Hello,

We clean clinics, schools and supermarkets under contract and can't staff every shift. We need a driverless robot that sweeps, vacuums and wet-mops hard indoor floors in one pass. We would take 300 a year.

It should clean at least 500 m² an hour and run nine hours on a charge, at a rated 120 W. It has to carry 15 litres of water, with a mild alkaline cleaner in it. Our narrowest aisles are 900 mm, and it must turn round in them. Please stay within 800 mm long, 600 mm wide and 700 mm high, and under 70 kg without water. Door strips are up to 5 mm high, and the floor there is often wet. The litter goes up to bottle caps, 12 mm thick. Some sites have open stairs, which it must never go down.

People walk beside it. A push of 20 N on its nose must stop it, and one button must cut the power to everything that moves. In clinics the mopped floor should also be disinfected without chemicals, and with no danger to bystanders. Our cleaners carry no tools, so whatever works on the floor or holds dirt must come out by hand.

Our docks are already installed. They charge 38.4 V packs at 5 A through two sprung contacts, 80 mm apart and 216 mm above the floor.

We are aiming at €6,500 per robot in parts and labour, with no more than €80,000 of tooling in all. You have a general sheet-metal and machine shop with assembly and electronics benches, and the usual outside suppliers for castings, plastics, rubber, extrusions, printed parts, springs and finishing.

Could you send us a proposal?

Regards,
Operations, contract cleaning

---

**What the floor and the aisle ask**

Dry, I estimate 56 kg. I load the running gear with 610 N dry and 760 N full, to leave a margin. The hard cases are a wet 5 mm door strip, half the full robot (380 N) on one wheel, and a stop from 0.5 m/s at a stairhead. At that speed a 386 mm mop covers 0.386 × 0.5 × 3600 = 695 m²/h.

**One tank, or two**

A clean and a dirty tank is the usual answer. A tank for 15 litres takes 392 × 172 × 280 mm here, and a second one behind it would make the robot 856 mm long, over the limit. So the mop's water is filtered and used again. A small recovery tank with foam and felt sits in the main tank's mouth. The price is water that gets dirtier through the shift. Whether your clinics allow that, and how often it must be changed, is still to be asked.

**Order from nose to tail**

Two side brushes bring litter in, a sweep roller with suction lifts it, and a wet sponge follows. The drive wheels stand 68 mm ahead of the middle. Turning on them, the tail sweeps 477 mm and the brushes 329 mm, so a half-turn needs 806 mm, with the robot standing at least 27 mm off the middle of a 900 mm aisle.

The sponge leaves through the right side. A drawer to the rear would have to pass the rear castors and the lamp.

**Wheels that keep their grip**

Gearmotors beside the wheels would lie where the battery goes: 293 mm is free between the wheel carriers, and two motors of 100 mm would leave 93 mm for a pack 236 mm wide. Hub motors leave it free.

Rigid wheels between castors would hang over every hollow. Each wheel therefore slides ±12 mm on two 10 mm rods. Two springs of 2.3 N/mm, squeezed by 40 mm, press it down with 184 N. The 16 mm axle, flatted to 14 mm, sees 380 N × 27.5 mm / 378 mm³ = 28 MPa at the milled aluminium carrier.

Rolling takes about 760 × 0.03 = 23 N and the sponge 45 × 0.6 = 27 N. The motors give 2 × 5 N m / 0.07 m = 143 N rated, and 400 N at peak.

**Sweeping close to an uneven floor**

The sweep deck trails on two arms, rests on a height screw and can rise 8.7 mm at the roller. Its mouth is open 14 mm high. A 30 W motor drives the roller through a 36:12 belt, for 0.27 N m. If the blower moves 13 l/s, air runs at 12.8 m/s in the 36 mm hose. Both the flow and the brush torque are still to be measured.

**A mop that presses by its own weight**

The drawer hangs on a trailing carrier, so about 45 N stays on the standing sponge as the floor or its wear changes. While it mops, its drag takes up to a third off that, but the sums here keep the full 45 N. An actuator lifts the drawer: 45 × 110 / 102 = 49 N, against 100 N rated.

The sponge turns against the travel. Floor friction takes 45 × 0.6 × 0.04 = 1.1 N m of the 2 N m rated, and the rest is for wringing. A free-rolling acetal wringer is pressed on by two springs: 77 N × 21 / 27 = 60 N. A rubber lip then takes the water off.

The drawer's frame is stainless steel, because it stands in cleaner all day.

**Touch, stairs and ultraviolet light**

The lidar looks through a slot in the body and sees 275 degrees. The bumper runs on two rods and trips at 1 mm, where its springs give 2 × 0.56 × 11 = 12 N. Its buffers take 3 J, but the full robot carries 9.7 J at 0.5 m/s. So the drive slows it below about 0.28 m/s before it touches what lidar or camera sees. Both can miss glass, so the nose needs ultrasonic sensors too, which aren't in the model yet.

Nine drop sensors watch the floor. A 16 W UVC lamp shines down behind the sponge, inside a metal shield and a rubber curtain that closes all round and ends 2 mm above the floor. It goes out when the lid opens, the drawer is drawn or a rear sensor loses the floor.

**Processes for 300 a year**

- **Body and base:** mild steel, mostly of 1.5 to 3 mm, laser-cut, folded and powder-coated. This needs no tooling, only inside bend radii of one thickness.
- **Large white covers:** injection moulds of this size would use up the tooling budget, so they are vacuum-formed from 3 mm ABS. That asks for 2 to 5 degrees of draft and round edges.
- **Tanks:** rotationally moulded HDPE, with even walls of 3 or 4 mm and routed mouths.
- **Dust box and lid:** injection-moulded, since pipes, flange and sealing faces must come in one piece. These are the only two injection moulds.
- **Nose guard, funnel and latch:** printed nylon.
- **Stubs, bearing housings and brush hubs:** turned.

Motors, pumps, battery, castors, bearings, belts, sensors, screen, lamp and computer are bought.

**Power, cables and hoses**

The battery holds 38.4 × 25 = 960 Wh and lies low between the wheels. The stop button opens two relays in series, which feed the wheel driver and the 24 V converter. The lidar's 12 V passes a switch on the control board that only the 24 V rail holds on. Further relays then short the wheel motors' windings.

Cables climb behind the lidar's V-shaped wall, out of the scan. Each wheel cable has a bow for the suspension, and the screen's cable hangs in a loop for the lid. The drawer takes power and water through a blind-mate plug with self-closing couplings, whose socket floats.

**Building and servicing it**

The base gets its wheels, front and middle castors and brush drives first. The welded body is lowered onto two dowels and screwed from below. The sweep deck goes in from underneath, the battery and bumper from the front, and the tank, hood and lid from above. Drawer and sweep roller then slide in from the right, as the cleaner will change them.

**Check against the brief**

- **500 m²/h:** not shown outside clinics. 695 m²/h at top speed leaves 28% for overlap, turns and slowing, to be timed on a real route. Missed in clinics, where the lamp takes a second pass: the two together manage at most 695 × 518 / (695 + 518) = 297 m²/h. A single pass needs a stronger lamp over the mop's full 386 mm, and rear castors moved to make room.
- **Nine hours at 120 W:** missed. 960 Wh lasts 8 h at 120 W. Full power takes about 150 W, for 6 h. A gentle mode of 100 W, with half suction and no lamp, reaches 9 h. The pack must grow to 30 Ah: 9.6 h at 120 W, with lamp and half suction, if the measured draw agrees. It gets 24 mm taller, so the lidar's bracket must unscrew to let it in from the front, and the cables that dip behind the pack must be laid anew.
- **15 litres:** met, 61,500 mm² inside × 249 mm = 15.3 litres below the recovery tank that hangs in its mouth.
- **900 mm aisle:** met for a half-turn, 806 mm, started off the middle. A full turn on the spot would take 954 mm.
- **Size:** met, 684 × 524 × 600 mm over the brushes.
- **70 kg dry:** met by the estimate of 56 kg, or 58 kg with the larger pack, to be weighed.
- **5 mm strips:** met dry, missed wet. Both rear castors, with about 190 N on them, need 154 N against some 300 N of grip. Wet grip may be only 130 to 170 N, and sponge and rolling need 50 N more. The drive takes wet strips forward at full speed, never from rest or in reverse: the full robot then carries 9.7 J, and raising the tail takes 190 × 0.005 = 1 J. What the knock takes is to be tested. To start on a wet strip, it must get larger rear castors or tyres with more wet grip.
- **12 mm litter:** to be tested for bottle caps. The mouth passes 14 mm, and a cap about 30 mm wide has a diagonal of √(30² + 12²) = 32.3 mm. The funnel is 34 mm wide, and the dust box's inlet pipe 34.4 mm at its narrow top; as slim as the filter's pipe, it would taper to 25 mm. Its foot is too wide for the deck's 35 mm hole, and stands on the seal. Whether caps pass without jamming, and whether the air lifts them or smaller litter, is to be tested.
- **Stairs:** to be tested. With 130 N of wet grip it stops in 74 mm, and the nose sensors look about 110 mm ahead of the front castor. That leaves 36 mm at 0.5 m/s, so the drive must react within 0.07 s. Where an edge meets only a drive wheel's track, its sensor looks just 85 mm ahead. That leaves 11 mm, or 0.02 s, so speed near stairs must be capped or that sensor moved forward. The rear sensors under the body look only 33 mm past the axles of the trailing rear castors and sit 50 mm inboard of them. When it starts to reverse, those castors still point to the rear, only 5 mm short of the sensors' line. So two more sensors, on the rear wall above the skirts, look at the floor 40 mm outside and behind the rear corners. The drive caps reversing and turning at 0.15 m/s, and the route turns well clear of an edge. Even if it takes 0.1 s to react, it then stops in 15 + 7 = 22 mm.
- **20 N push:** met at the centre, with 12 N. A push at a corner may bind the rods, and is to be tested.
- **Stop button:** met for wheels, brushes, rollers, blower, pumps, mop lift and lidar, which would spin on if the computer fed it. There is no holding brake, so the robot can creep on a slope, and ramps must stay off its map, which you have yet to confirm.
- **Disinfection:** dose missed at 0.5 m/s, stray light to be tested. Such a lamp yields about 4 W of UVC, so at most 4 / (0.288 × 0.5) = 28 J/m², where E. coli takes some 66 J/m² for a 99% kill. The pass must be slower or the lamp stronger. The 288 mm lamp misses the mop's edges, and overlapping lanes would only wet lit floor again. Clinics therefore get a second pass with the mop lifted. The sponge then no longer shades the lamp, so the curtain closes on that side as well. That pass lights at most 0.288 × 0.5 × 3600 = 518 m²/h.
- **No tools:** met for sponge, sweep roller, dust box and recovery tank. The sweep roller comes out with its door, but changing a worn one takes a key for one set screw. The side brushes and the sweep lip have three thumb screws each, where plain screws would take a key; how a cleaner reaches them under the 56 kg robot is to be tried. Missed for the water tank, which stays in and is rinsed and drained in place: it needs hand clamps at its top and couplings that part as it is lifted.
- **Alkaline cleaner:** to be tested. Stainless steel, acetal, HDPE and EPDM stand it, but the sponge's core, its bearing housings and the lamp shield are aluminium, which alkali can attack.
- **Dock:** met, with plates at 216 mm, 80 mm apart.
- **Cost and tooling:** not costed, and to be worked out before release. Folded steel, formed covers, printed small parts and only two injection moulds serve both.

The model below has neither the larger pack nor a water tank that lifts out; it can't be released until they and the other changes named here are made and the open tests are passed.

design.py (build123d, millimetres) builds the pieces and their assembly, and ends with product, the parts list, where each made piece names the folder of its shop programs. Its other words: bodies: what moves as one, the first standing still; joins: how the copies of a body hold; joints: a tree, each at 0 in the pose drawn; stops: copies that meet at the end of a range; couples: gears, screws, belts and cables; followers: pushed along until they touch; rolls: how it runs on the floor; springs: their two ends; cables: drawn only; order: each copy with the way it comes from, and how far; show: about six seconds of the product at work; along: threaded on before the wire is fixed; bends: pressed aside as the other moves; carries: the load of its use; yearly: how many are made in a year; spec: the ratings, loads, sizes and flows of such a product; drives: what moves each axis; tools: tool points with their payload. Part 1 of 6:

FILE: design.py
"""Commercial floor cleaning robot: side brushes, a floating sweep roller with suction, and a floating wet sponge roller in a drawer."""
import functools
import math

from build123d import *


# The nose points to -y, so +x is the robot's left. Panels of the body are drawn from the robot's origin.
UP, DOWN, LEFT, RIGHT, FRONT, REAR = (0, 0, 1), (0, 0, -1), (1, 0, 0), (-1, 0, 0), (0, -1, 0), (0, 1, 0)
SIDES = (1, -1)
PITCH = {3: 0.5, 4: 0.7, 5: 0.8, 6: 1.0}
CLEAR = {3: 3.4, 4: 4.5, 5: 5.5, 6: 6.6}
CLINCH_HOLE, CLINCH_NUT_HOLE = {3: 4.2, 4: 7.1}, {3: 4.2, 4: 5.4, 5: 6.4}
SHOULDER, SHOULDER_THREAD = (6, 10), 9.5  # shoulder screws 6 x 10, M5
SKIN, SHEET, PLATE, WALL, DRAFT = 1.5, 2, 3, 3, 2
EDGE_BREAK = 0.3  # milled on the large steel panels where a hand meets their cut edges

# Levels and outer faces
HALF, NOSE, TAIL, TOP = 250, -342, 342, 600
SKIRT_Z, STRIP_Z, CREASE_Z, WAIST_Z, DECK_Z, BAND_Z, HOOD_Z, HOOD_SIDE_Z, HOOD_TOP = 62, 103, 150, 177, 256, 306, 350, 452, 583
BASE_Z = 66
BASE_TOP, DECK_UNDER, SHELF_Z = BASE_Z + PLATE, DECK_Z - SHEET, BAND_Z + SKIN
BODY_X, BODY_REAR, SEAM_Y = 238, 326, -212
INNER_X, INNER_REAR = BODY_X - SKIN, BODY_REAR - SHEET

# White covers
HOOD_PLAN = dict(half=HALF, front=-330, crown=460, corner=86, rear=TAIL, tail=32)
HOOD_CREST = dict(top=HOOD_TOP, knee=-165, slope=47, bend=45)
HOOD_EDGE, HOOD_SWEEP = 22, [(-111, HOOD_Z, 70), (10, HOOD_SIDE_Z, 80)]
HATCH_X, HATCH_Y, HATCH_R = 205, (-2, 291), 14  # opening under the lid
LID_PLAN = dict(half=238, front=-307, crown=490, corner=76, rear=326, tail=22)
LID_CREST = dict(top=TOP, knee=-176, slope=45, bend=20)
LID_FOOT, LID_EDGE, LID_GAP = 420, 7, 1
LID_GRIP_Y, LID_GRIP_Z = (-100, -10), 595  # finger notch in the lid's right side
FASCIA = Plane(origin=(0, -249, 527), x_dir=LEFT, z_dir=(0, -1, 1))
GLASS, GLASS_R, GLASS_GAP, SCREEN_EARS = (188, 108), 8, 0.3, (208, 76)
GRILLE_X, GRILLE_V, GRILLE_PITCH, GRILLE_ROWS, GRILLE_HOLE = 131, -6.5, 4, 10, 2.5
PORT_AT, PORT_WAY, PORT_D = (0, -326, 408), (0, -math.cos(math.radians(24)), math.sin(math.radians(24))), 15
BUMPER_PLAN = dict(half=248.5, front=NOSE, crown=540, corner=58, lean=DRAFT)
BUMPER_STROKE, BUMPER_LIP, LIP_SLOPE, CREASE_STEP, CREASE_H = 10, 6.5, 30, 2.5, 12
BUMPER_END = SEAM_Y - BUMPER_STROKE - 0.5
STRIP_END, STRIP_CORNER, STRIP_LAP = -250, 10, 20
SKIRT_SWEEP, SKIRT_EDGE, SKIRT_DRAFT, RIM_GAP = [(-36, WAIST_Z, 70), (-145, DECK_Z, 70)], 6, 5, 0.3
COLLAR_H, COLLAR_D = HALF - WALL - BODY_X, 18  # bonded collars carry the covers
DOOR_Y, DOOR_SEAM, DOOR_POSTS_Y, DOOR_PEG_Z, DOOR_PEG_HOLE, DOOR_MAGNET_Z, DOOR_MAGNET_D = 90, 1, (107, 300), 145, 8.2, 105, 10  # the rear of the right skirt is a service door
GUIDE_Y, GUIDE_SHOWS, GUIDE_HIDDEN, GUIDE_T, TAPE_T = (-88, 247), 6, 6, 4, 0.8
MARKER_Y, MARKER_Z, MARKER_SLANT = 140, (266, 290), 12

# Dark steel body
BAND_PLAN = dict(half=BODY_X, front=-322, crown=460, corner=76, flat=4)
BAND_END, BAND_TOP, WINDOW_X, WINDOW_BACK = -175, 364, 49, -228
TONGUE_PLAN = dict(half=214, front=-313, crown=500, corner=30)
VEE_NOSE, VEE_END_Y = (40, -211), -10
BULKHEAD_Y, BAY_Y, BODY_TOP, LEDGE_Z, LEDGE_X, LEDGE_W = -8, 114, 458, 574, 205, 32
FOOT_W, FOOT_Y, BAY_FOOT_X, BASE_REAR, CASTOR_PLATE_Y = 20, [(-208, -165), (8, 48)], 95, 122, 266
SIDE_WINDOW, REAR_WINDOW, REAR_WINDOW_Z = ((-165, 56), (88, 142)), 160, (475, 550)
MOP_WAY_Y, MOP_WAY_Z = (117, 262), 170  # the mop drawer leaves through the right wall
KEYHOLE_D, KEYHOLE_SLIDE, KEYHOLES = 9, 10, 4  # a side skirt hooks on by its front screws
DOWEL, DOWEL_SEAT, DOWEL_PLAY, DOWEL_SLOT = (4, 8), 3.98, 0.2, 6.5  # two dowels in the base find the left wall's feet
HEEL_Y, HEEL_Z, HEEL_R, HEEL_STEP = (112, 230), 21, 10, (263, 33)  # the left wall reaches down beside the mop
HEEL_PLATE, HEEL_HOLE, HEEL_HOLE_D = ((123, 210), (36, 58)), (133, 49), 6
WAY_D, BULKHEAD_WAY, BAY_WAYS, BAY_WAY, BAY_WAY_Z, RETURN_AT, LID_WAY, LID_WAY_D = 24, (216, 425), (-20, 150), (60, 36, 12), 218, (-76, 305), (60, 305), 16
RISER_AT, RISER = (0, -105), (110, 150, 15)  # cable way inside the V wall
LIDAR_Y, LIDAR_BODY, LIDAR_HEAD, LIDAR_HOLES, LIDAR_WINDOW = -268, (62, 64, 46), (42, 44), 44, (33, 24, 4)
CAMERA_AT, CAMERA, CAMERA_TILT = (0, -288, 374), (97.4, 25, 25), 45
BASE_PLAN = dict(half=232, front=-320, crown=520, corner=55)

# Running gear
WHEEL_X, WHEEL_Y, WHEEL_R, WHEEL_W, RIM_D = 178, -68, 70, 42, 118
AXLE_D, AXLE_FLATS, AXLE_GRIP = 16, 14, 0.2
CARRIER_X, CARRIER_T, CARRIER_HALF, CARRIER_BOSS, CARRIER_Z = 159, 25, 56, 26, (14, 54)
ROD_Y, ROD_D, ROD_PLAY, BUSH_D, BUSH_L, CAP_Y, CAP_T = 42, 10, 0.05, 12, 20, 17, 10
TOWER_H, TOWER_W, TOWER_HALF, TOWER_FOOT, DROOP, BUMP = 117, 30, 62, 23, 12, 12
CLIP_AT, CLIP_T = (-22, -3.2), 1.6  # holds the hub motor's cable at the top of its tower
CASTOR_R, CASTOR_W, CASTOR_TRAIL, CASTOR_HOLES = 22.5, 17, 14, 34
# The tyres carry 425 N of the 610 N dry and 760 N full; the rest stands on the rigid castors at nose and tail. The middle pair is sprung, and rides over a sill without lifting the body.
CASTORS, SPRUNG_CASTORS = [(0, -178), (200, 297), (-200, 297)], [(200, 97), (-200, 97)]
BARREL_D, BARREL_NUT, CASTOR_TRAVEL = 16, (24, 8), (-2, 10)
BATTERY, BATTERY_Y, BATTERY_MAT, STRAP_W, STRAP_FOOT = (236, 186, 120), -110, 8, 70, 22
STRAP_WASHER = (12, 4.3, 1)  # DIN 9021: the two screws under the battery end flush with their nuts
STOP_ANGLE, BATTERY_STOP_Y = (22, 30, 32), -182

# Side brushes and nose guard
BRUSH_X, BRUSH_Y, BRUSH_R, TUFTS = 178, -236, 84, 44
BRUSH_PRESS = 4  # free, the tufts reach this far below the floor; they are drawn as the floor bends them
CUP_D, CUP_H, CUP_BORE, CUP_DEPTH, CUP_FLOOR, CUP_CIRCLE = 60, 24, 38, 16, 4, 49
HUB_D, HUB_Z, HUB_T, HUB_BOSS, HUB_CIRCLE, RING_T = 68, 34, 7, (22, 10), 42, 6
BEAM_X, BEAM_Y, BEAM_Z, BEAM_END, BEAM_END_R = 147, (-285, -223), 48, (206, -258), 22
NOSE_GUARD_X, NOSE_GUARD_Y, NOSE_GUARD_Z, NOSE_FIN = 77, (-263, -221), 24, (27, 5)
POST_Y, POSTS, NOSE_BOSS, NOSE_HOLE, NOSE_HOLE_D = -254, [(66, 8), (15, 5)], (-242, 20), (57, -237), 5
# Drop sensors across the nose, ahead of each drive wheel, and behind the rear castors
DROP_SENSORS, REAR_DROP_SENSORS, DROP_SENSOR_H = [(0, -303), (80, -299), (-80, -299), (214, -153), (-214, -153)], [(150, 316), (-150, 316)], 8
# Two more on the rear wall, turned outward and tilted to the rear, see the floor 40 outside and behind the rear corners
CORNER_AT, CORNER_TURN, CORNER_TILT, CORNER_SPIGOT = (211, 220), 20, 12, (7.8, 4)

# Bumper guides
PEDESTAL_Z, PEDESTAL_X, PEDESTAL_Y, PEDESTAL_FOOT, PEDESTAL_PITCH = 140, 120, -256, 22, 34
BLOCK, BLOCK_HOLES, BUMPER_ROD_X, BUMPER_ROD_D, BUMPER_ROD_HEAD = (34, 58, 22), (24, 42), 90, 8, 14
BUMPER_TRIP, BUMPER_BUFFER_L, BUMPER_SQUEEZE, BARRIER_BACK = 1, 14, 4, 6  # the flags trip at 1; two PU springs take the last 4 of the stroke, and 3 J
BUMPER_FREE = BUMPER_STROKE - BUMPER_SQUEEZE
YOKE_Y, YOKE_Z, YOKE_WING, WING_ANGLE, YOKE_COLLAR_Z, FLAG_X, FLAG_Z = -320, (140, 245), 70, 17, (166, 234), 45, 145
YOKE_WINDOW = (150, (172, 225))
BUMPER_ROD_Z, BLOCK_FRONT = PEDESTAL_Z + BLOCK[2] / 2, PEDESTAL_Y - BLOCK[1] / 2
BUMPER_SPRING_L = BLOCK_FRONT - YOKE_Y - PLATE

# Rollers and belts: each roller lies between two stubs, and slides out sideways with its door
CORE_D, DOG, DOG_L, DOG_PLAY, STUB_D, STUB_NECK, STUB_GAP, END_GAP, END_PLAY = 30, 12, 20, 0.2, 22, 12.5, 0.5, 3, 1
BEARING, BEARING_RINGS, BALLS, PILOT_D = (10, 19, 5), (12.9, 13.4), (16.5, 2.4), 23  # 6800
HOUSING_D, HOUSING_T, HOUSING_FLANGE, HOUSING_BOSS, HOUSING_CIRCLE, HOUSING_EYE = 42, 10, 4.5, 26, 34, 16.5
PULLEY_OUT, PULLEY_W, PULLEY_HUB, BELT_W, BELT_PITCH, JOURNAL_FLAT, FLAT_L = HOUSING_T + 1, 11, 5, 9, 3, 4.5, 8
SWEEP_TEETH, MOP_TEETH, SWEEP_BELT, MOP_BELT = (36, 12), (45, 30), 243, 273  # on the roller, and on the motor
SWEEP_Y, SWEEP_R, SWEEP_PRESS, SWEEP_HALF, CHEVRON = 26, 30, 3, 105, 110  # it comes out between the tyre and the swing of the castor
SWEEP_Z = SWEEP_R - SWEEP_PRESS  # the floor bends the bristles by SWEEP_PRESS
GUARD_X, GUARD_Y, GUARD_Z, GUARD_FLANGE, GUARD_NOSE = 150, (22, 64), 14, 22, 26
MOP_Y, MOP_R, MOP_HALF = 210, 40, 193

# The sweep deck trails on two arms, rests on a height screw, and rides up over what it meets
SWEEP_X, SHELL, SHROUD_R, SHROUD_FRONT, SHROUD_FACET = SWEEP_HALF + END_GAP, 1, SWEEP_R + 2, SWEEP_Y - 35, 21
THROAT, FUNNEL_Z, FUNNEL_WALL, FUNNEL_FLANGE, FUNNEL_SCREW_X = (60, 16), 100, 2, (92, 24, 3), 39  # 13 l/s pass throat, funnel and hose at 12 m/s or more
SKID_Y, SKID_Z, MOUTH_Z, DECK_REAR, DECK_WAY = (-2, 58), 4, 14, 74, ((-114, 142), (-5, 77))  # the mouth is open in front, for litter up to 14 high
PIVOT, PIVOT_R, PIVOT_PLAY, LUG_W, LUG_TAB, ARM_TOP = (-112, 52), 8, 0.3, 22, 12, 57
LUG_T = 6  # the shoulder screws' thread begins behind an undercut
MOTOR_WALL, MOTOR_OVER, BELT_SET = 52, 16, 3
HEIGHT_Y, HEIGHT_TAB, HEIGHT_TAB_Z, HEIGHT_SCREW_L, LOCK_NUT, NUT_COLLAR = 92, (30, 12), 38, 40, (20, 11.5), 6.5
KEEPER_W, KEEPER_PITCH, RAMP_RUN, LIP_REACH, LIP_BAR_W = 15, 85, 8, 28.5, 16
# The roller's door sits on a dowel; a long screw in the door's handle holds it, with its knob at the robot's edge
DOOR_DOWEL, DOOR_ROD, DOOR_ROD_L, DOOR_KNOB, HANDLE, KNOB_WAY = (-8, 17), (63, 51), 118, (16, 12), (7, 1, 110), (20, 22)
# Motors: gearbox and motor (diameter, length), pilot, screw circle, thread, screws, shaft (diameter, length)
BRUSH_MOTOR = dict(gear=(37, 27), motor=(35, 48), pilot=12, circle=31, m=3, count=4, shaft=(6, 24))
SWEEP_MOTOR = dict(gear=(44, 46), motor=(42, 22), pilot=17.5, circle=29, m=4, count=2, shaft=(5, 22))
MOP_MOTOR = dict(gear=(42, 48), motor=(42, 78), pilot=25, circle=35, m=4, count=4, shaft=(8, 22))

# Air and water
FILTER_T, LID_SEAL_T = 10, 2
DUCT_SEAL_D, DUCT_SEAL_T, DUCT_GAP = 50, 3, 2
BOX_FEET, BOX_MAGNET_D, BOX_EAR = (186, 56), 8, (22, 50)
FILTER_X, DUCT_Y, DUCT_D, DUCT_WALL, SPIGOT_L = 76, 56, 38, 1.5, 32
BOX, BOX_R, BOX_WALL, BOX_FLANGE, BOX_Z, BOX_PIPE, BOX_PIPES = (226, 86, 200), 16, 2.5, 5, DECK_Z + DUCT_GAP, 34, (120, 22)
BLOWER_CIRCLE, BLOWER_LUG, DECK_POST = 112, 4, 8
TANK, TANK_Y, TANK_WALL, TANK_R, TANK_MOUTH, TANK_OUTLET, TANK_GAUGE_X = (392, 172, 280), 200, 4, 14, (224, 114), (160, -20), 150
TANK_STOP_X, TANK_PLAY = 160, (4, 2.5)  # the moulded tank may be 1 % off its size
DRAIN_X, DRAIN_Z, DRAIN_BORE, DRAIN_PORT, DRAIN_SUMP, VALVE_D = -152, 220, 19, 30, (48, 16), 33  # the tank is rinsed through its mouth, and runs empty from a sump in a minute
CLAMP_W, CLAMP_REACH, CLAMP_PAD, CLAMP_PAD_GAP = 44, 34, (18, 40, 12), 8
TANK_TOP = DECK_Z + TANK[2]
TUB, TUB_SUMP, TUB_WALL, TUB_MOUTH, TUB_FLOAT = (250, 140, 44), (220, 110, 28), 3, (222, 112), (-25, 24)  # its floor is above the level of 15 l
MOUTH_SEAL_T, COUPLING_Y, COUPLING_D, COUPLING_L = 1, 25, 12, 34
PUMP_AT, PUMP_HOLES, PUMP_FOOT, PUMP_DROP = (66, 190), 56, 4, 24

# The mop's carrier trails on two arms: the drawer's weight presses the sponge down with 45 N, and it floats from -4 to 10.
# An actuator pushes the right arm to lift it, and backs off to let it float
MOP_PIVOT, MOP_ARM_X, MOP_ARM_Z, MOP_ARM_WAY, MOP_ARM_TOES, MOP_FLOAT = (100, 83), 150, (118, 142), (9, 150), (18, 20), (-2.1, 5.3)
MOP_CARRIER_Y, MOP_CARRIER_Z, MOP_CARRIER_X, MOP_CARRIER_REAR = 132, (108, 152), (-220, 205), 258
LIFT_Z, LIFT_HORN, LIFT_CASE, LIFT_EARS, LIFT_ROD_D, LIFT_NOSE_R = 185, (90, 104), (24, 80), 20, 10, 8

# The mop drawer slides along the carrier, and out to the right
CHEEK_X, DRAWER_Y, DRAWER_Z, DRAWER_REAR_Z, DRAWER_LOBE = MOP_HALF + END_GAP, (138, 256), (14, 163), 150, (246, 62)
RAIL, RAIL_GROOVE, RAIL_PLAY, RAIL_FLARE, RAIL_SCREW_X, RAIL_SCREW_Z = (12, 18), 7, 0.2, (20, 2.5), (-150, -50, 50, 150), 5.5
# The sponge turns against the travel: it rises at the front to wringer, lip and trough, and is wetted at the rear
ROOF_Z, TROUGH_Y, TROUGH_Z, TROUGH_RIM, TROUGH_LIP, TROUGH_LIP_PRESS = 92, (139, 165), (14, 44), 30, 42, 2.5
WRINGER_D, WRINGER_BORE, WRINGER_AXLE_D, WRINGER_PRESS, WRINGER_ANGLE = 20, 10, 9.5, 4, 160
# The wringer hangs in a bail. Two springs press it on with 60 N; their knurled nuts set it, and release it for storage
BAIL_L, BAIL_EYE, BAIL_PLAY, BAIL_Z, BAIL_REAR, BAIL_FLANGE, BAIL_RELEASE = 27, 7.5, 0.5, 96, 172, 10, 10
BAIL_STUD, BAIL_STUD_D, BAIL_STUD_L, BAIL_PAD, BAIL_WAY, BAIL_SEAT = (172, 155), 5, 35, (24, 10), (155, 188), 5.1
MOP_DOOR_TOP, MOP_DOOR_NUT_Z, MOP_DOOR_REAR_SCREW = 93, 66, (247, 84)
PIPE_D, PIPE_WALL, DRIP_AT, DRIP_LEG_X, DRIP_BEND, DRIP_TOP, DRIP_HOLES, SUCTION_AT = 8, 1, (244, 74), -184, 16, 110, 12, (-20, 147.5)
FITTING_GRIP, FITTING_L = 15, 26  # push-in elbows for 8 mm tube
COVER, COVER_AT, COVER_WALL, COVER_STUDS = (58, 136, 30), (MOP_Y, 80), 2, [(MOP_Y, 70), (MOP_Y, 86)]
PLUG_AT, PLUG, PLUG_FLANGE, SOCKET_FLOAT, SOCKET_EARS, PLUG_EARS = (198, 130), (64, 22), 4, 2.5, [(52, 0), (-52, 0)], [(43, 0), (-43, 0)]
LATCH_AT, LATCH_D, LATCH_T, LATCH_TONGUE, LATCH_RAMP, LATCH_BAR, LATCH_PEG, LATCH_SEAT = (154, 130), 28, 10.4, (30, 20), 3, 18, (4, 10.5), (10, 5.3, 1)
PULL = (22, 30)

# UVC lamp, under the castor plate
LAMP_Y, LAMP_Z, LAMP_L, LAMP_LEAD, LAMP_WAY_D, SHIELD_HALF, SHIELD_Z = 288, 45, 288, 28, 8, 145, 34
SHIELD_W, CURTAIN_T, CURTAIN_Z, CURTAIN_L = 40, 1.5, (2, 62), 311

# Lid hinges
HINGE_X, HINGE_AT, HINGE_W, HINGE_LEAF, HINGE_SCREW_X, HINGE_SCREW_Z, HINGE_FOOT = 135, (329, 589), 70, 30, 10, (560, 534), 526
HINGE_NOTCH_Z, HINGE_POST, ACCESS_D = 551, 28, 10
RIB, RIB_END_Y, LID_BUFFERS, REED_X = (30, 460, 8), 306, [(170, -70), (-170, -70)], 90
REED_LOBE = 10  # the lid's magnet stands over one end of the reed switch, where its field runs along the blades

# Electrics
CONTROL_BOARD, CONTROL_AT, POWER_BOARD, POWER_AT, BOARD_Z, BOARD_T, BOARD_EDGE = (150, 130), (-140, -135), (120, 122), (135, -135), BAND_Z + 8, 1.6, 5
# Plugs: place on the board, and turn
CONTROL_PLUGS = {"24 V": (-58, 58, 0), "drawer": (-36, 58, 0), "lamp": (-17.5, 58, 0), "sweep": (-2, 58, 0), "blower": (21, 58, 0), "feed pump": (39, 58, 0), "return pump": (52, 58, 0),
                 "left brush": (67, 41, 90), "right brush": (67, 23, 90), "mop lift": (67, 5, 90), "left bumper": (67, -14, 90), "right bumper": (67, -27, 90), "battery sense": (67, -40, 90),
                 "left drop": (56, -57, 0), "middle drop": (43, -57, 0), "right drop": (30, -57, 0), "computer": (15, -57, 0), "wheel driver": (0, -57, 0),
                 "left sonar": (-15, -57, 0), "right sonar": (-31, -57, 0), "level": (-45, -57, 0), "lid": (-56, -57, 0),
                 "12 V": (-67, -35, 90), "battery data": (-67, -20, 90), "rear drop": (-67, -5, 90), "left light": (-67, 12, 90), "right light": (-67, 24, 90), "lidar": (-67, 38, 90)}
POWER_PLUGS = {"battery": (-48, 28, 90), "charge": (-48, -38, 90), "battery sense": (-30, -54, 0), "main switch": (0, 51, 0), "12 V converter": (28, 53, 0),
               "stop": (22, -54, 0), "brake relays": (7, -54, 0), "wheel driver": (50, 12, 90), "24 V converter": (50, -12, 90)}
PLUG_Z = BOARD_Z + BOARD_T + 7
CASES = {"computer": ((180, 110, 38), (-105, 495)), "wheel driver": ((150, 97, 31), (105, 495)),
         "24 V converter": ((130, 70, 34), (125, 400)), "12 V converter": ((100, 60, 26), (-125, 400)), "brake relays": ((100, 50, 22), (0, 338))}
BALLAST, BALLAST_Z = (130, 34, 24), 115
PANEL_D, STOP_AT, SWITCH_AT, SONARS = 22, (160, 410), (-160, 410), [(160, 304), (-160, 304)]
CONTACT_Z, CONTACT_X, CONTACT, CONTACT_BLOCK = 216, 40, (50, 24, 6), (170, 40, 6)


# ---------------------------------------------------------------- places and features

def at(point, way=UP):
    """A place whose z points along way, and whose y points up where it can."""
    across = Vector(UP).cross(Vector(way))
    return Location(Plane(origin=point, x_dir=across if across.length > 1e-6 else LEFT, z_dir=way))


def grid(size, centre=(0, 0)):
    return [(centre[0] + a * size[0] / 2, centre[1] + b * size[1] / 2) for a in SIDES for b in SIDES]


def circle(d, count, start=90):
    return [(d / 2 * math.cos(a), d / 2 * math.sin(a)) for a in (math.radians(start + 360 * k / count) for k in range(count))]


def on(place, points, z=0):
    """Places at points of another place's xy plane."""
    return [place * Pos(u, v, z) for u, v in points]


def level(z, points, way=UP):
    return [at((x, y, z), way) for x, y in points]


def flank(side, x, points, way=1):
    """Places at (y, z) on one side of the robot, pointing out (way 1) or in (-1)."""
    return [at((side * x, y, z), (side * way, 0, 0)) for y, z in points]


def wall(y, points, way):
    return [at((x, y, z), way) for x, z in points]


def behind(screws, clamped=SHEET):
    """The place of a nut or collar for each screw, beyond what it clamps."""
    return [p * Pos(Z=-clamped) * Rot(X=180) for p in screws]


def rounded(points, plane=Plane.XY):
    """A polygon; a corner given as (u, v, r) is rounded."""
    with BuildSketch(plane) as sketch:
        Polygon(*[p[:2] for p in points], align=None)
        for u, v, *radius in points:
            if radius and radius[0]:
                fillet(sketch.vertices().sort_by_distance((u, v, 0))[0], radius[0])
    return sketch.sketch


def oblong(u, v, radius=0, plane=Plane.XY):
    return rounded([(u[0], v[0], radius), (u[1], v[0], radius), (u[1], v[1], radius), (u[0], v[1], radius)], plane)


def slot(length, width, place):
    """A round-ended slot along the y of a place."""
    with BuildSketch(Plane(place)) as sketch:
        SlotOverall(length, width, rotation=90)
    return sketch.sketch


def span(size, centre=0):
    return centre - size / 2, centre + size / 2


def mirrored(points):
    """The points of a right half, then their mirror images in reverse."""
    return [*points, *[(-p[0], *p[1:]) for p in reversed(points)]]


def folded(points, thickness, plane):
    """The section of a sheet that lies to the left of the line, bent with an inside radius of one thickness."""
    spots = [Vector(*p) for p in points]
    ways = [(b - a).normalized() for a, b in zip(spots, spots[1:])]
    near, far = [], []
    for spot, before, after in zip(spots, [ways[0], *ways], [*ways, ways[-1]]):
        shift = Vector(UP).cross(before + after) * (thickness / (1 + before.dot(after)))
        turn = before.cross(after).Z
        radii = (0, 0) if abs(turn) < 1e-6 else (2 * thickness, thickness) if turn > 0 else (thickness, 2 * thickness)
        near.append((spot.X, spot.Y, radii[0]))
        far.append((spot.X + shift.X, spot.Y + shift.Y, radii[1]))
    return rounded(near + far[::-1], plane)


def across(y):
    """The xz plane at y; it extrudes toward the front."""
    return Plane.XZ.offset(-y)


def plan(half, front, crown, corner, rear, tail=0, flat=0, lean=0, inset=0, z=0):
    """The robot's outline from above: a crowned front, round corners, and sides that open by lean."""
    angle = math.asin((half - corner) / math.hypot(crown - corner, flat)) - math.atan2(flat, crown - corner)
    x, y = (crown - inset) * math.sin(angle), front + crown - (crown - inset) * math.cos(angle)
    with BuildSketch(Plane.XY.offset(z)) as sketch:
        with BuildLine():
            ThreePointArc((-x, y), (0, front + inset), (x, y))
            for side in SIDES:
                start, way = Vector(side * x, y), Vector(side * math.cos(angle), math.sin(angle))
                if flat:
                    start = Line(start, start + way * flat) @ 1
                end = JernArc(start, way, corner - inset, side * (90 - lean - math.degrees(angle))) @ 1
                back = end.X + side * (rear - inset - end.Y) * math.tan(math.radians(lean))
                Line(end, (back, rear - inset))
            Line((back, rear - inset), (-back, rear - inset))
        make_face()
        if tail:
            fillet(sketch.vertices().group_by(Axis.Y)[-1], tail - inset)
    return sketch.sketch


def block(x, y, z, mode=Mode.ADD):
    with Locations(tuple((a + b) / 2 for a, b in (x, y, z))):
        Box(*(abs(b - a) for a, b in (x, y, z)), mode=mode)


def boss(places, d, height):
    with Locations(*places):
        Cylinder(d / 2, height, align=(Align.CENTER, Align.CENTER, Align.MIN))


def drill(places, d, depth=12):
    """Holes from each place down its -z, as a screw's shank goes."""
    with Locations(*places):
        Cylinder(d / 2, depth, align=(Align.CENTER, Align.CENTER, Align.MAX), mode=Mode.SUBTRACT)


def tap(places, m, depth):
    """Blind threads, drilled four pitches deeper."""
    drill(places, m, depth)
    drill(places, m - PITCH[m], depth + 4 * PITCH[m])


def cut(sketch, depth, both=False):
    extrude(sketch, depth, both=both, mode=Mode.SUBTRACT)


def turn(profile):
    """A solid of revolution about z from (radius, z) points."""
    revolve(rounded(profile, Plane.XZ), Axis.Z)


def pitch_radius(teeth):
    return teeth * BELT_PITCH / math.tau


def centre_distance(belt, teeth):
    big, small = map(pitch_radius, teeth)
    straight = (belt - math.pi * (big + small)) / 4
    return straight + math.sqrt(straight ** 2 - (big - small) ** 2 / 2)


# ---------------------------------------------------------------- where units and screws sit

FLOOR = Location()
SKIRT_SCREWS = {s: flank(s, INNER_X, [(-185, 222), (-185, 100), (-60, 160), (70, 110), (190, 90), (295, 110)][:None if s > 0 else KEYHOLES], -1) for s in SIDES}
DOOR_PEGS, DOOR_MAGNETS = (flank(-1, BODY_X, [(y, z) for y in DOOR_POSTS_Y]) for z in (DOOR_PEG_Z, DOOR_MAGNET_Z))
REAR_SKIRT_SCREWS = wall(INNER_REAR, grid((300, 46), (0, 133)), FRONT)
HOOD_SCREWS = level(HOOD_TOP, [(170, -22), (-170, -22), (0, 305), (192, 305), (-192, 305)])
BODY_SCREWS = level(BASE_Z, [(s * (BODY_X - 12), y) for s in SIDES for a, b in FOOT_Y for y in (a + 9, b - 9)] + [(s * BAY_FOOT_X, BAY_Y - 10) for s in SIDES], DOWN)
BODY_NUTS = behind(BODY_SCREWS[:-2], PLATE + SKIN) + behind(BODY_SCREWS[-2:], PLATE + SHEET)
CORNER_SEAMS = {s: [(s * INNER_X, INNER_REAR, z) for z in (BASE_TOP, BODY_TOP - 6)] for s in SIDES}  # welds between the side walls and the rear wall
DOWELS = [(BODY_X - 12, sum(y) / 2) for y in FOOT_Y]
SCREEN = Location(FASCIA)
SCREEN_SCREWS = [p * Rot(X=180) for p in on(SCREEN, grid(SCREEN_EARS), -WALL - COLLAR_H - SHEET)]
GRILLES = on(SCREEN, [(s * GRILLE_X, GRILLE_V) for s in SIDES])
HINGES = [Pos(s * HINGE_X, *HINGE_AT) for s in SIDES]
HINGE_HOLES = [(s * HINGE_X + t * HINGE_SCREW_X, z) for z in HINGE_SCREW_Z for s in SIDES for t in SIDES]
HINGE_SCREWS, HINGE_NUTS, HINGE_ACCESS = wall(HINGE_AT[0], HINGE_HOLES, REAR), wall(INNER_REAR, HINGE_HOLES, FRONT), wall(TAIL - 4, HINGE_HOLES[4:], REAR)
LEAF_HOLES = [(t * 8, y) for t in SIDES for y in (-45, -80)]
LEAF_SCREWS = [p * Rot(X=180) for h in HINGES for p in on(h, LEAF_HOLES, -2.5)]
RIBS = [Pos(s * HINGE_X, RIB_END_Y - RIB[1] / 2, HINGE_AT[1]) for s in SIDES]
BULKHEAD_WAYS = wall(BULKHEAD_Y, [(s * BULKHEAD_WAY[0], BULKHEAD_WAY[1]) for s in SIDES], FRONT)
REED = Pos(REED_X, BULKHEAD_Y - 14, LEDGE_Z)

LIDAR = Pos(0, LIDAR_Y, DECK_Z - LIDAR_BODY[2])
LIDAR_SCREWS = level(DECK_Z - LIDAR_BODY[2] - SHEET, grid((LIDAR_HOLES, LIDAR_HOLES), (0, LIDAR_Y)), DOWN)
DEPTH_CAMERA = Pos(CAMERA_AT) * Rot(X=CAMERA_TILT)
CAMERA_SCREWS = {s: [DEPTH_CAMERA * p for p in flank(s, WINDOW_X + SKIN, [(-6, 0), (6, 0)])] for s in SIDES}

WHEELS = [at((s * WHEEL_X, WHEEL_Y, WHEEL_R), (s, 0, 0)) for s in SIDES]
CARRIERS = [Pos(s * CARRIER_X, WHEEL_Y, WHEEL_R) for s in SIDES]
TOWERS = [Pos(s * CARRIER_X, WHEEL_Y, BASE_TOP) for s in SIDES]
ROD_HOLES, CAP_HOLES = [(0, ROD_Y), (0, -ROD_Y)], [(0, CAP_Y), (0, -CAP_Y)]
TOWER_HOLES = [(0, t * (TOWER_HALF + PLATE + TOWER_FOOT - 9)) for t in SIDES]
RODS = [p for t in TOWERS for p in on(t, ROD_HOLES)]
ROD_SCREWS = [p * Pos(Z=-PLATE) * Rot(X=180) for p in RODS]
CLIPS = [t * Pos(0, ROD_Y, TOWER_H + PLATE) * Rot(Z=90 - s * 90) for t, s in zip(TOWERS, SIDES)]
TOP_SCREWS = [p for t, clip in zip(TOWERS, CLIPS) for p in (clip * Pos(Z=CLIP_T), *on(t, [ROD_HOLES[1], (0, 0)], TOWER_H + PLATE))]
TOWER_SCREWS = [p for t in TOWERS for p in on(t, TOWER_HOLES, PLATE)]
CASTOR_GRID = grid((CASTOR_HOLES, CASTOR_HOLES))
CASTOR_SCREWS = [p for x, y in CASTORS for p in on(at((x, y, BASE_Z - PLATE), DOWN), CASTOR_GRID)]
CASTOR_NUTS, TOWER_NUTS = (behind(screws, 2 * PLATE) for screws in (CASTOR_SCREWS, TOWER_SCREWS))
STRAP_HOLES = grid((STRAP_W - 24, BATTERY[1] + SHEET), (0, -13))
STRAP_SCREWS = level(BASE_Z, [(x, BATTERY_Y + y) for x, y in STRAP_HOLES], DOWN)
STRAP_WASHERS = [p for p in STRAP_SCREWS if p.position.Y > BATTERY_Y]
STRAP_HEADS = [p * Pos(Z=STRAP_WASHER[2]) if p in STRAP_WASHERS else p for p in STRAP_SCREWS]

BRUSHES = [Pos(s * BRUSH_X, BRUSH_Y) for s in SIDES]
BRUSH_MOTORS = [b * Pos(Z=BASE_Z - CUP_DEPTH) * Rot(X=180) for b in BRUSHES]
CUP_HOLES, HUB_HOLES = circle(CUP_CIRCLE, 3, 45), circle(HUB_CIRCLE, 3, 60)
CUP_SCREWS = [p for b in BRUSHES for p in on(b, CUP_HOLES, BASE_TOP)]
NOSE_SCREWS = level(NOSE_GUARD_Z, [(s * POSTS[0][0], POST_Y) for s in SIDES], DOWN)
NOSE_NUTS = behind(NOSE_SCREWS, BEAM_Z + SHEET - NOSE_GUARD_Z)
DROP_HOLES = [(-14, 0), (14, 0)]
DROP_SCREWS, REAR_DROP_SCREWS = ([p for d in level(BASE_TOP, sensors) for p in on(d, DROP_HOLES, 3)] for sensors in (DROP_SENSORS, REAR_DROP_SENSORS))
CORNER_SENSORS = [at((s * CORNER_AT[0], BODY_REAR, CORNER_AT[1]), REAR) * Rot(Z=-s * CORNER_TURN) for s in SIDES]
CORNER_SCREWS = [p for c in CORNER_SENSORS for p in on(c, DROP_HOLES, 3)]
CORNER_NUTS = behind(CORNER_SCREWS, 3 + SHEET)

PEDESTAL_HOLES = grid((2 * (PEDESTAL_X + PEDESTAL_FOOT - 8), PEDESTAL_PITCH), (0, PEDESTAL_Y))
PEDESTAL_SCREWS, PEDESTAL_NUTS = level(BASE_Z, PEDESTAL_HOLES, DOWN), level(BASE_TOP + PLATE, PEDESTAL_HOLES)
BLOCKS = [Pos(s * BUMPER_ROD_X, PEDESTAL_Y, PEDESTAL_Z) for s in SIDES]
BARRIER_Y = BLOCK_FRONT + BARRIER_BACK
BARRIERS = [Pos(s * FLAG_X, BARRIER_Y, PEDESTAL_Z) * Rot(Z=90 - s * 90) for s in SIDES]
BUMPER_RODS = wall(YOKE_Y + PLATE, [(s * BUMPER_ROD_X, BUMPER_ROD_Z) for s in SIDES], REAR)
WING_REACH = BUMPER_PLAN["crown"] - WALL - 0.1 - COLLAR_H
YOKE_SCREWS = {s: [Pos(0, NOSE + BUMPER_PLAN["crown"], z) * Rot(Z=s * WING_ANGLE) * at((0, PLATE - WING_REACH, 0), REAR) for z in YOKE_COLLAR_Z] for s in SIDES}

SWEEP_C, MOP_C = centre_distance(SWEEP_BELT, SWEEP_TEETH), centre_distance(MOP_BELT, MOP_TEETH)
# The seats of the bearing housings: on the wall at the driven end, and on the door at the other
SWEEP_ENDS, MOP_ENDS = (flank(side, half + END_GAP + SHEET, [axis]) + flank(-side, half + END_GAP + 2 * SHEET, [axis])
                        for side, half, axis in ((1, SWEEP_HALF, (SWEEP_Y, SWEEP_Z)), (-1, MOP_HALF, (MOP_Y, MOP_R))))
SWEEP_DRIVE, MOP_DRIVE = SWEEP_ENDS[0] * Pos(0, SWEEP_C, -SHEET), MOP_ENDS[0] * Pos(0, MOP_C, -SHEET)
HOUSING_HOLES = circle(HOUSING_CIRCLE, 3)
SWEEP_OUT, SHROUD_REAR, SHROUD_TOP = SWEEP_X + SHEET, SWEEP_Y + SHROUD_R, SWEEP_Z + SHROUD_R + SHELL
HANDLE_SEAT, DOOR_PIN = flank(-1, SWEEP_OUT + SHEET, [DOOR_ROD])[0], flank(-1, SWEEP_X, [DOOR_DOWEL])[0]
THROAT_Y = SHROUD_REAR - THROAT[1] / 2
FUNNEL_SCREWS = level(SHROUD_TOP + FUNNEL_FLANGE[2], [(s * FUNNEL_SCREW_X, THROAT_Y - 1) for s in SIDES])
FUNNEL_NUTS = behind(FUNNEL_SCREWS, FUNNEL_FLANGE[2] + SHELL)
PIVOT_SCREWS = [p for s in SIDES for p in flank(s, SWEEP_OUT + PIVOT_PLAY, [PIVOT], -1)]
LUGS = [Pos(s * (SWEEP_OUT + PIVOT_PLAY + LUG_T / 2), *PIVOT) for s in SIDES]
HEIGHT_NUT = Pos(0, HEIGHT_Y, BASE_TOP)
SWEEP_LIFT = math.floor(10 * math.degrees(math.asin((BASE_Z - LOCK_NUT[1] - HEIGHT_TAB_Z - PLATE) / (HEIGHT_Y + LOCK_NUT[0] / 2 - PIVOT[0])))) / 10
LIP = at((0, SHROUD_REAR + RAMP_RUN, MOUTH_Z + RAMP_RUN), (0, 1, -1))
KEEPER, KEEPER_HOLES = LIP * Pos(Z=SHEET), [(k * KEEPER_PITCH, 0) for k in (-1, 0, 1)]
GUARD = Pos(GUARD_X, sum(GUARD_Y) / 2, BASE_Z)
GUARD_HOLES = level(-SHEET, [(GUARD_FLANGE - 8, s * 13) for s in SIDES], DOWN)
GUARD_SCREWS = [GUARD * p for p in GUARD_HOLES]
GUARD_NUTS = behind(GUARD_SCREWS, SHEET + PLATE)

BLOWER = at((FILTER_X, DUCT_Y, DECK_UNDER - DUCT_GAP), DOWN)
BLOWER_HOLES, BLOWER_SEAT = circle(BLOWER_CIRCLE, 3, 0), DECK_POST - SHEET - DUCT_GAP
BLOWER_POSTS = on(BLOWER, BLOWER_HOLES, BLOWER_SEAT - DECK_POST)
PIPE_Z = DECK_Z - DECK_POST - PUMP_DROP
PUMPS = [Pos(s * PUMP_AT[0], PUMP_AT[1], DECK_Z - DECK_POST) * Rot(Z=45 - s * 45) * Rot(X=180) for s in SIDES]
PUMP_SCREWS = [p for pump in PUMPS for p in on(pump, [(0, PUMP_HOLES / 2), (0, -PUMP_HOLES / 2)], PUMP_FOOT)]
PUMP_POSTS = [p * Pos(Z=-PUMP_FOOT - DECK_POST) for p in PUMP_SCREWS]
CLAMPS = [Pos(s * (TANK[0] / 2 + TANK_PLAY[0]), TANK_Y, DECK_Z) * Rot(Z=90 - s * 90) for s in SIDES]
CLAMP_HOLES = [(17, 12), (17, -12)]
CLAMP_SCREWS = [p for c in CLAMPS for p in on(c, CLAMP_HOLES, SHEET)]
CLAMP_NUTS = behind(CLAMP_SCREWS, 2 * SHEET)
TANK_STOPS = [Pos(s * TANK_STOP_X, TANK_Y + t * (TANK[1] / 2 + TANK_PLAY[1]), DECK_Z) * Rot(Z=t * 90) for s in SIDES for t in SIDES]

MOP_PIVOT_SCREWS = [p for s in SIDES for p in flank(s, MOP_ARM_X + PLATE / 2 + PIVOT_PLAY, [MOP_PIVOT], -1)]
MOP_LUGS = [Pos(s * (MOP_ARM_X + PLATE / 2 + PIVOT_PLAY + LUG_T / 2), *MOP_PIVOT) * Rot(X=180) for s in SIDES]
LIFT = at((-MOP_ARM_X, BAY_Y + SHEET, LIFT_Z), REAR)
LIFT_SCREWS = on(LIFT, [(s * LIFT_EARS, 0) for s in SIDES], PLUG_FLANGE)
LIFT_NUTS = behind(LIFT_SCREWS, PLUG_FLANGE + SHEET)


def lift_stroke(angle):
    """How far the actuator's domed rod goes to turn the carrier by an angle."""
    reach, sin, cos = LIFT_HORN[1] - MOP_PIVOT[0] + LIFT_NOSE_R, math.sin(math.radians(angle)), math.cos(math.radians(angle))
    return math.trunc(10 * (reach - (reach - (LIFT_Z - MOP_PIVOT[1]) * sin) / cos)) / 10


LIFT_STROKE = [lift_stroke(angle) for angle in MOP_FLOAT]
RAILS = [Pos(0, DRAWER_Y[0], sum(MOP_CARRIER_Z) / 2) * Rot(Y=90 - s * 90) * Pos(Z=(MOP_CARRIER_Z[0] - MOP_CARRIER_Z[1]) / 2 - RAIL_PLAY + RAIL_GROOVE - RAIL[1]) * Rot(Z=-90) for s in SIDES]
RAIL_HOLES = [at((0, y, RAIL_SCREW_Z), RIGHT) for y in RAIL_SCREW_X]
RAIL_SCREWS = [rail * hole * Pos(Z=SKIN) for rail in RAILS for hole in RAIL_HOLES]
WRINGER_AT = tuple(c + v for c, v in zip((MOP_Y, MOP_R), circle(2 * (MOP_R - WRINGER_PRESS) + WRINGER_D, 1, WRINGER_ANGLE)[0]))
BAIL_PIVOT = tuple(c + v for c, v in zip(WRINGER_AT, circle(2 * BAIL_L, 1, WRINGER_ANGLE - 90)[0]))
BAIL_X, BAIL_FRONT = CHEEK_X - BAIL_PLAY, WRINGER_AT[0] - BAIL_EYE
BAIL_SCREWS = [p for s in SIDES for p in flank(s, CHEEK_X, [BAIL_PIVOT], -1)]
BAIL_NUTS, BAIL_STUDS = behind(BAIL_SCREWS), [(s * BAIL_STUD[0], BAIL_STUD[1]) for s in SIDES]
# Pressed home, the bail's pads meet the roof; released, its arms meet the nuts of door and pull.
PAD_ARM = Vector(BAIL_PIVOT[0] - BAIL_STUD[1] + BAIL_PAD[1], BAIL_Z - BAIL_PIVOT[1])
BAIL_FOLLOW = math.floor(10 * math.degrees(math.atan2(PAD_ARM.Y, PAD_ARM.X) - math.asin((ROOF_Z - BAIL_PIVOT[1]) / PAD_ARM.length))) / 10
BAIL_STOP = (BAIL_PIVOT[0] - (BAIL_PIVOT[0] - BAIL_FRONT + 4 + (BAIL_PIVOT[1] - MOP_DOOR_NUT_Z) * math.sin(math.radians(BAIL_RELEASE))) / math.cos(math.radians(BAIL_RELEASE)), MOP_DOOR_NUT_Z)
DOOR_SCREWS, PULL_SEAT = flank(1, CHEEK_X + 2 * SHEET, [BAIL_STOP, MOP_DOOR_REAR_SCREW]), flank(-1, CHEEK_X + SHEET, [BAIL_STOP])[0]
DOOR_NUTS = behind([HANDLE_SEAT, *DOOR_SCREWS], 2 * SHEET)
SOCKET, DRAWER_PLUG = at((MOP_CARRIER_X[1], *PLUG_AT), LEFT), at((CHEEK_X, *PLUG_AT), RIGHT)
SOCKET_SCREWS, PLUG_SCREWS = on(SOCKET, SOCKET_EARS, PLUG_FLANGE), on(DRAWER_PLUG, PLUG_EARS, PLUG_FLANGE)
CONNECTOR_NUTS = behind(SOCKET_SCREWS, PLUG_FLANGE + PLATE) + behind(PLUG_SCREWS, PLUG_FLANGE + SHEET)
HOLDERS = [Pos(s * LAMP_L / 2, LAMP_Y, BASE_Z - SHEET) * Rot(Z=90 - s * 90) for s in SIDES]
HOLDER_NUTS = [h * Pos(-10, 0, SHEET + PLATE) for h in HOLDERS]
LAMP_WAYS = [h * Pos(-LAMP_LEAD, 0, SHEET + PLATE) for h in HOLDERS]
LATCH = flank(-1, CHEEK_X + SHEET, [LATCH_AT])[0]


def case_holes(size):
    return grid((size[0] - 12, size[1] - 16))


def board_holes(size):
    return grid((size[0] - 2 * BOARD_EDGE, size[1] - 2 * BOARD_EDGE))


CASE_PLACES = {name: at((x, BULKHEAD_Y, z), FRONT) for name, (_, (x, z)) in CASES.items()}
CASE_SCREWS = [p for name, (size, _) in CASES.items() for p in on(CASE_PLACES[name], case_holes(size), SHEET)]
BALLAST_SEAT = at((0, INNER_REAR, BALLAST_Z), FRONT)
BALLAST_SCREWS = on(BALLAST_SEAT, case_holes(BALLAST), SHEET)
CASE_NUTS, BALLAST_NUTS = behind(CASE_SCREWS, 2 * SHEET), behind(BALLAST_SCREWS, 2 * SHEET)
BOARD_POSTS = [p for size, centre in ((CONTROL_BOARD, CONTROL_AT), (POWER_BOARD, POWER_AT)) for p in on(Pos(*centre, BAND_Z), board_holes(size))]
PANEL_UNITS = wall(BODY_REAR, [STOP_AT, SWITCH_AT, *SONARS], REAR)
VALVE = at((DRAIN_X, BODY_REAR, DRAIN_Z), REAR)
CONTACTS = at((0, BODY_REAR, CONTACT_Z), REAR)
CONTACT_BLOCK_HOLES = [(s * (CONTACT_BLOCK[0] / 2 - 9), 0) for s in SIDES]
CONTACT_HOLES = [(12, 0), (-12, 0)]
CONTACT_PLATES = on(CONTACTS, [(s * CONTACT_X, 0) for s in SIDES], CONTACT_BLOCK[2])
CONTACT_SCREWS = [p * Rot(X=180) for c in CONTACT_PLATES for p in on(c, CONTACT_HOLES, -CONTACT_BLOCK[2])]

# ---------------------------------------------------------------- white covers

def crest(top, knee, slope, bend, inset=0):
    """What lies under a flat top and a sloping front, seen from the side."""
    knee, top = knee + inset * math.tan(math.radians(slope / 2)), top - inset
    foot = knee - (top - DECK_Z) / math.tan(math.radians(slope))
    return rounded([(foot, DECK_Z), (TAIL + 20, DECK_Z), (TAIL + 20, top), (knee, top, bend - inset)], Plane.YZ)


def dome(outline, profile, foot, edge, inset=0, deeper=0):
    """The solid of hood or lid: a drafted plan cut to its crest, with the upper edge rounded."""
    spread = deeper * math.tan(math.radians(DRAFT))
    with BuildPart() as part:
        extrude(plan(**outline, inset=inset - spread, z=foot - deeper), profile["top"] - foot + deeper + 5, taper=DRAFT)
        extrude(crest(**profile, inset=inset), HALF + 20, both=True, mode=Mode.INTERSECT)
        edges = [e for face in part.faces() if face.normal_at().Z > 0.5 for e in face.edges()]
        fillet([e for e in edges if sum(e.is_same(other) for other in edges) == 1], edge - inset)
    return part.part


def hood_skin(inset=0, deeper=0):
    return dome(HOOD_PLAN, HOOD_CREST, HOOD_Z, HOOD_EDGE, inset, deeper)


def lid_skin(inset=0, deeper=0):
    return dome(LID_PLAN, LID_CREST, LID_FOOT, LID_EDGE, inset, deeper)


def under_hood(lift=0, x=0):
    """What lies below the hood's swept edge, seen from the side."""
    sweep = [(y, z + lift, r) for y, z, r in HOOD_SWEEP]
    return rounded([(NOSE, HOOD_Z + lift), *sweep, (TAIL + 20, HOOD_SIDE_Z + lift), (TAIL + 20, BAND_Z), (NOSE, BAND_Z)], Plane.YZ.offset(x))


def hatch(z=HOOD_TOP):
    """The opening over tank and dust box."""
    return oblong(span(2 * HATCH_X), HATCH_Y, HATCH_R, Plane.XY.offset(z))


def hinge_notch(side):
    return oblong(span(HINGE_W + 6, side * HINGE_X), (BODY_REAR - 4, TAIL + 20), 6, Plane.XY.offset(HINGE_NOTCH_Z))


def make_hood():
    with BuildPart() as part:
        add(hood_skin())
        add(hood_skin(WALL, 5), mode=Mode.SUBTRACT)
        cut(under_hood(), HALF + 20, both=True)
        cut(hatch(), -2 * WALL)
        for side in SIDES:
            cut(hinge_notch(side), TOP)
        drill(HOOD_SCREWS, CLEAR[5])
        drill(HINGE_ACCESS, ACCESS_D)
        drill([Pos(*LID_WAY, HOOD_TOP)], LID_WAY_D)
        drill([at(PORT_AT, PORT_WAY) * Pos(Z=4)], PORT_D, 14)
    return part.part


def grille():
    """A square field of holes with three left out at each corner."""
    middle = (GRILLE_ROWS - 1) / 2
    steps = [k - middle for k in range(GRILLE_ROWS)]
    return [(u * GRILLE_PITCH, v * GRILLE_PITCH) for u in steps for v in steps if abs(u) + abs(v) < 2 * middle - 1]


def screen_window():
    return oblong(span(GLASS[0] + 2 * GLASS_GAP), span(GLASS[1] + 2 * GLASS_GAP), GLASS_R + GLASS_GAP, FASCIA)


def make_lid():
    with BuildPart() as part:
        add(lid_skin())
        add(lid_skin(WALL, 5), mode=Mode.SUBTRACT)
        cut(crest(**HOOD_CREST, inset=-LID_GAP), HALF + 20, both=True)
        cut(screen_window(), -2 * WALL)
        drill([p for g in GRILLES for p in on(g, grille())], GRILLE_HOLE, 2 * WALL)
        for side in SIDES:
            block(span(HINGE_LEAF + 4, side * HINGE_X), (RIB_END_Y, TAIL), (HOOD_TOP, HINGE_AT[1] + 1.5), Mode.SUBTRACT)
        block((-HALF, -HATCH_X), LID_GRIP_Y, (HOOD_TOP, LID_GRIP_Z), Mode.SUBTRACT)
    return part.part


def bumper_plan(z, inset=0, back=0, rear=BUMPER_END + 20, flat=0):
    return plan(**{**BUMPER_PLAN, "front": NOSE + back}, rear=rear + inset, flat=flat, inset=inset, z=z)


def bumper_skin(inset=0):
    """The solid of the bumper, drawn on past its trimmed edges: set back below the crease, and turned in at the top."""
    low, high = span(CREASE_H, CREASE_Z)
    lip = DECK_Z - BUMPER_LIP - inset * math.tan(math.radians(45 - LIP_SLOPE / 2))
    with BuildPart() as part:
        extrude(bumper_plan(low, inset, CREASE_STEP), SKIRT_Z - 12 - low)
        loft([bumper_plan(low, inset, CREASE_STEP), bumper_plan(high, inset)], ruled=True)
        extrude(bumper_plan(high, inset), lip - high)
        extrude(bumper_plan(lip, inset, rear=BUMPER_END + 40), BUMPER_LIP + 6, taper=90 - LIP_SLOPE)
        block(span(3 * HALF), (BUMPER_END + 12, 0), (0, TOP), Mode.SUBTRACT)
        fillet([e for e in part.edges().filter_by_position(Axis.Z, lip - 0.01, lip + 0.01) if e.center().Y < BUMPER_END + 11], WALL + 2 - inset)
    return part.part


def make_bumper():
    with BuildPart() as part:
        add(bumper_skin())
        add(bumper_skin(WALL), mode=Mode.SUBTRACT)
        block(span(3 * HALF), (NOSE - 5, BUMPER_END), (SKIRT_Z, DECK_Z), Mode.INTERSECT)
        cut(oblong((NOSE - 30, STRIP_END), (SKIRT_Z - 30, STRIP_Z), STRIP_CORNER, Plane.YZ), HALF + 20, both=True)
    return part.part


def make_bumper_strip():
    """A stiff band, bonded behind the bumper's lower edge."""
    end, inset = STRIP_END + STRIP_LAP, WALL + 0.15
    with BuildPart() as part:
        extrude(bumper_plan(SKIRT_Z + 1, inset, CREASE_STEP, flat=4), STRIP_Z + STRIP_LAP - SKIRT_Z - 1)
        cut(bumper_plan(SKIRT_Z, inset + WALL, CREASE_STEP, flat=4), DECK_Z)
        for side in SIDES:
            with Locations(Pos(side * HALF, end, 0) * Rot(Z=-side * DRAFT)):
                Box(2.1 * HALF, 100, TOP, align=(Align.CENTER, Align.MIN, Align.MIN), mode=Mode.SUBTRACT)
    return part.part


def tray(outline, depth, edge, inset=0, deeper=0):
    """The solid of a shallow formed cover: an outline on z = 0, drafted, with a round edge."""
    with BuildSketch(Plane.XY.offset(-deeper)) as rim:
        add(outline)
        if inset or deeper:
            offset(amount=deeper * math.tan(math.radians(SKIRT_DRAFT)) - inset)
    with BuildPart() as part:
        extrude(rim.sketch, depth + deeper - inset, taper=SKIRT_DRAFT)
        fillet(part.faces().sort_by(Axis.Z)[-1].edges(), edge - inset)
    return part.part


def skirt_skin(side, inset=0, deeper=0):
    rear = TAIL if side > 0 else DOOR_Y - DOOR_SEAM
    points = [(SEAM_Y, SKIRT_Z, 8), (rear, SKIRT_Z, 8), (rear, WAIST_Z, 8), *SKIRT_SWEEP, (SEAM_Y, DECK_Z, 8)]
    return tray(rounded([(side * y, z, r) for y, z, r in points[::side]]), HALF - BODY_X, SKIRT_EDGE, inset, deeper)


def service_door_skin(inset=0, deeper=0):
    return tray(oblong((-TAIL, -DOOR_Y), (SKIRT_Z, WAIST_Z), 8), HALF - BODY_X, SKIRT_EDGE, inset, deeper)


def rear_skirt_skin(inset=0, deeper=0):
    return tray(oblong(span(2 * BODY_X - 3), (SKIRT_Z, WAIST_Z), 8), HALF - BODY_X, SKIRT_EDGE, inset, deeper)


def mop_cover_skin(inset=0, deeper=0):
    return tray(oblong(span(COVER[0]), span(COVER[1]), 14), COVER[2], SKIRT_EDGE, inset, deeper)


def make_skirt(side):
    with BuildPart() as part:
        add(skirt_skin(side, 0, -RIM_GAP))
        add(skirt_skin(side, WALL, 2), mode=Mode.SUBTRACT)
    return part.part


def make_left_skirt():
    return make_skirt(1)


def make_right_skirt():
    return make_skirt(-1)


def make_service_door():
    """It sits on two pegs and is held by two magnets; the fingers pull it off by its lower edge."""
    with BuildPart() as part:
        add(service_door_skin(0, -RIM_GAP))
        add(service_door_skin(WALL, 2), mode=Mode.SUBTRACT)
    return part.part


def make_rear_skirt():
    with BuildPart() as part:
        add(rear_skirt_skin(0, -RIM_GAP))
        add(rear_skirt_skin(WALL, 2), mode=Mode.SUBTRACT)
    return part.part


COVER_HOLES = [(COVER_AT[0] - y, z - COVER_AT[1]) for y, z in COVER_STUDS]


def make_mop_cover():
    with BuildPart() as part:
        add(mop_cover_skin(0, -RIM_GAP))
        add(mop_cover_skin(COVER_WALL, 2), mode=Mode.SUBTRACT)
        drill(on(FLOOR, COVER_HOLES, COVER[2]), CLEAR[4])
    return part.part


def make_sweep_band(thickness):
    """A strip along the hood's swept edge."""
    with BuildPart() as part:
        extrude(under_hood(GUIDE_HIDDEN), thickness)
        cut(under_hood(-GUIDE_SHOWS), thickness)
        block((0, thickness), GUIDE_Y, (0, TOP), Mode.INTERSECT)
    return part.part


def make_light_guide():
    return make_sweep_band(GUIDE_T)


def make_guide_tape():
    """Foam tape lets the acrylic grow on the steel wall."""
    return make_sweep_band(TAPE_T)


def make_side_marker():
    low, high = MARKER_Z
    with BuildPart() as part:
        extrude(rounded([(MARKER_Y + MARKER_SLANT, low, 1), (INNER_REAR, low, 1), (INNER_REAR, high, 1), (MARKER_Y, high, 1)], Plane.YZ), SHEET)
    return part.part


def make_lid_rib():
    with BuildPart() as part:
        block(span(RIB[0]), span(RIB[1]), (0, RIB[2]))
        drill(rib_holes(), 4, RIB[2])
    return part.part


def rib_holes():
    return on(Pos(0, HINGE_AT[0] - RIB_END_Y + RIB[1] / 2, RIB[2]), LEAF_HOLES)
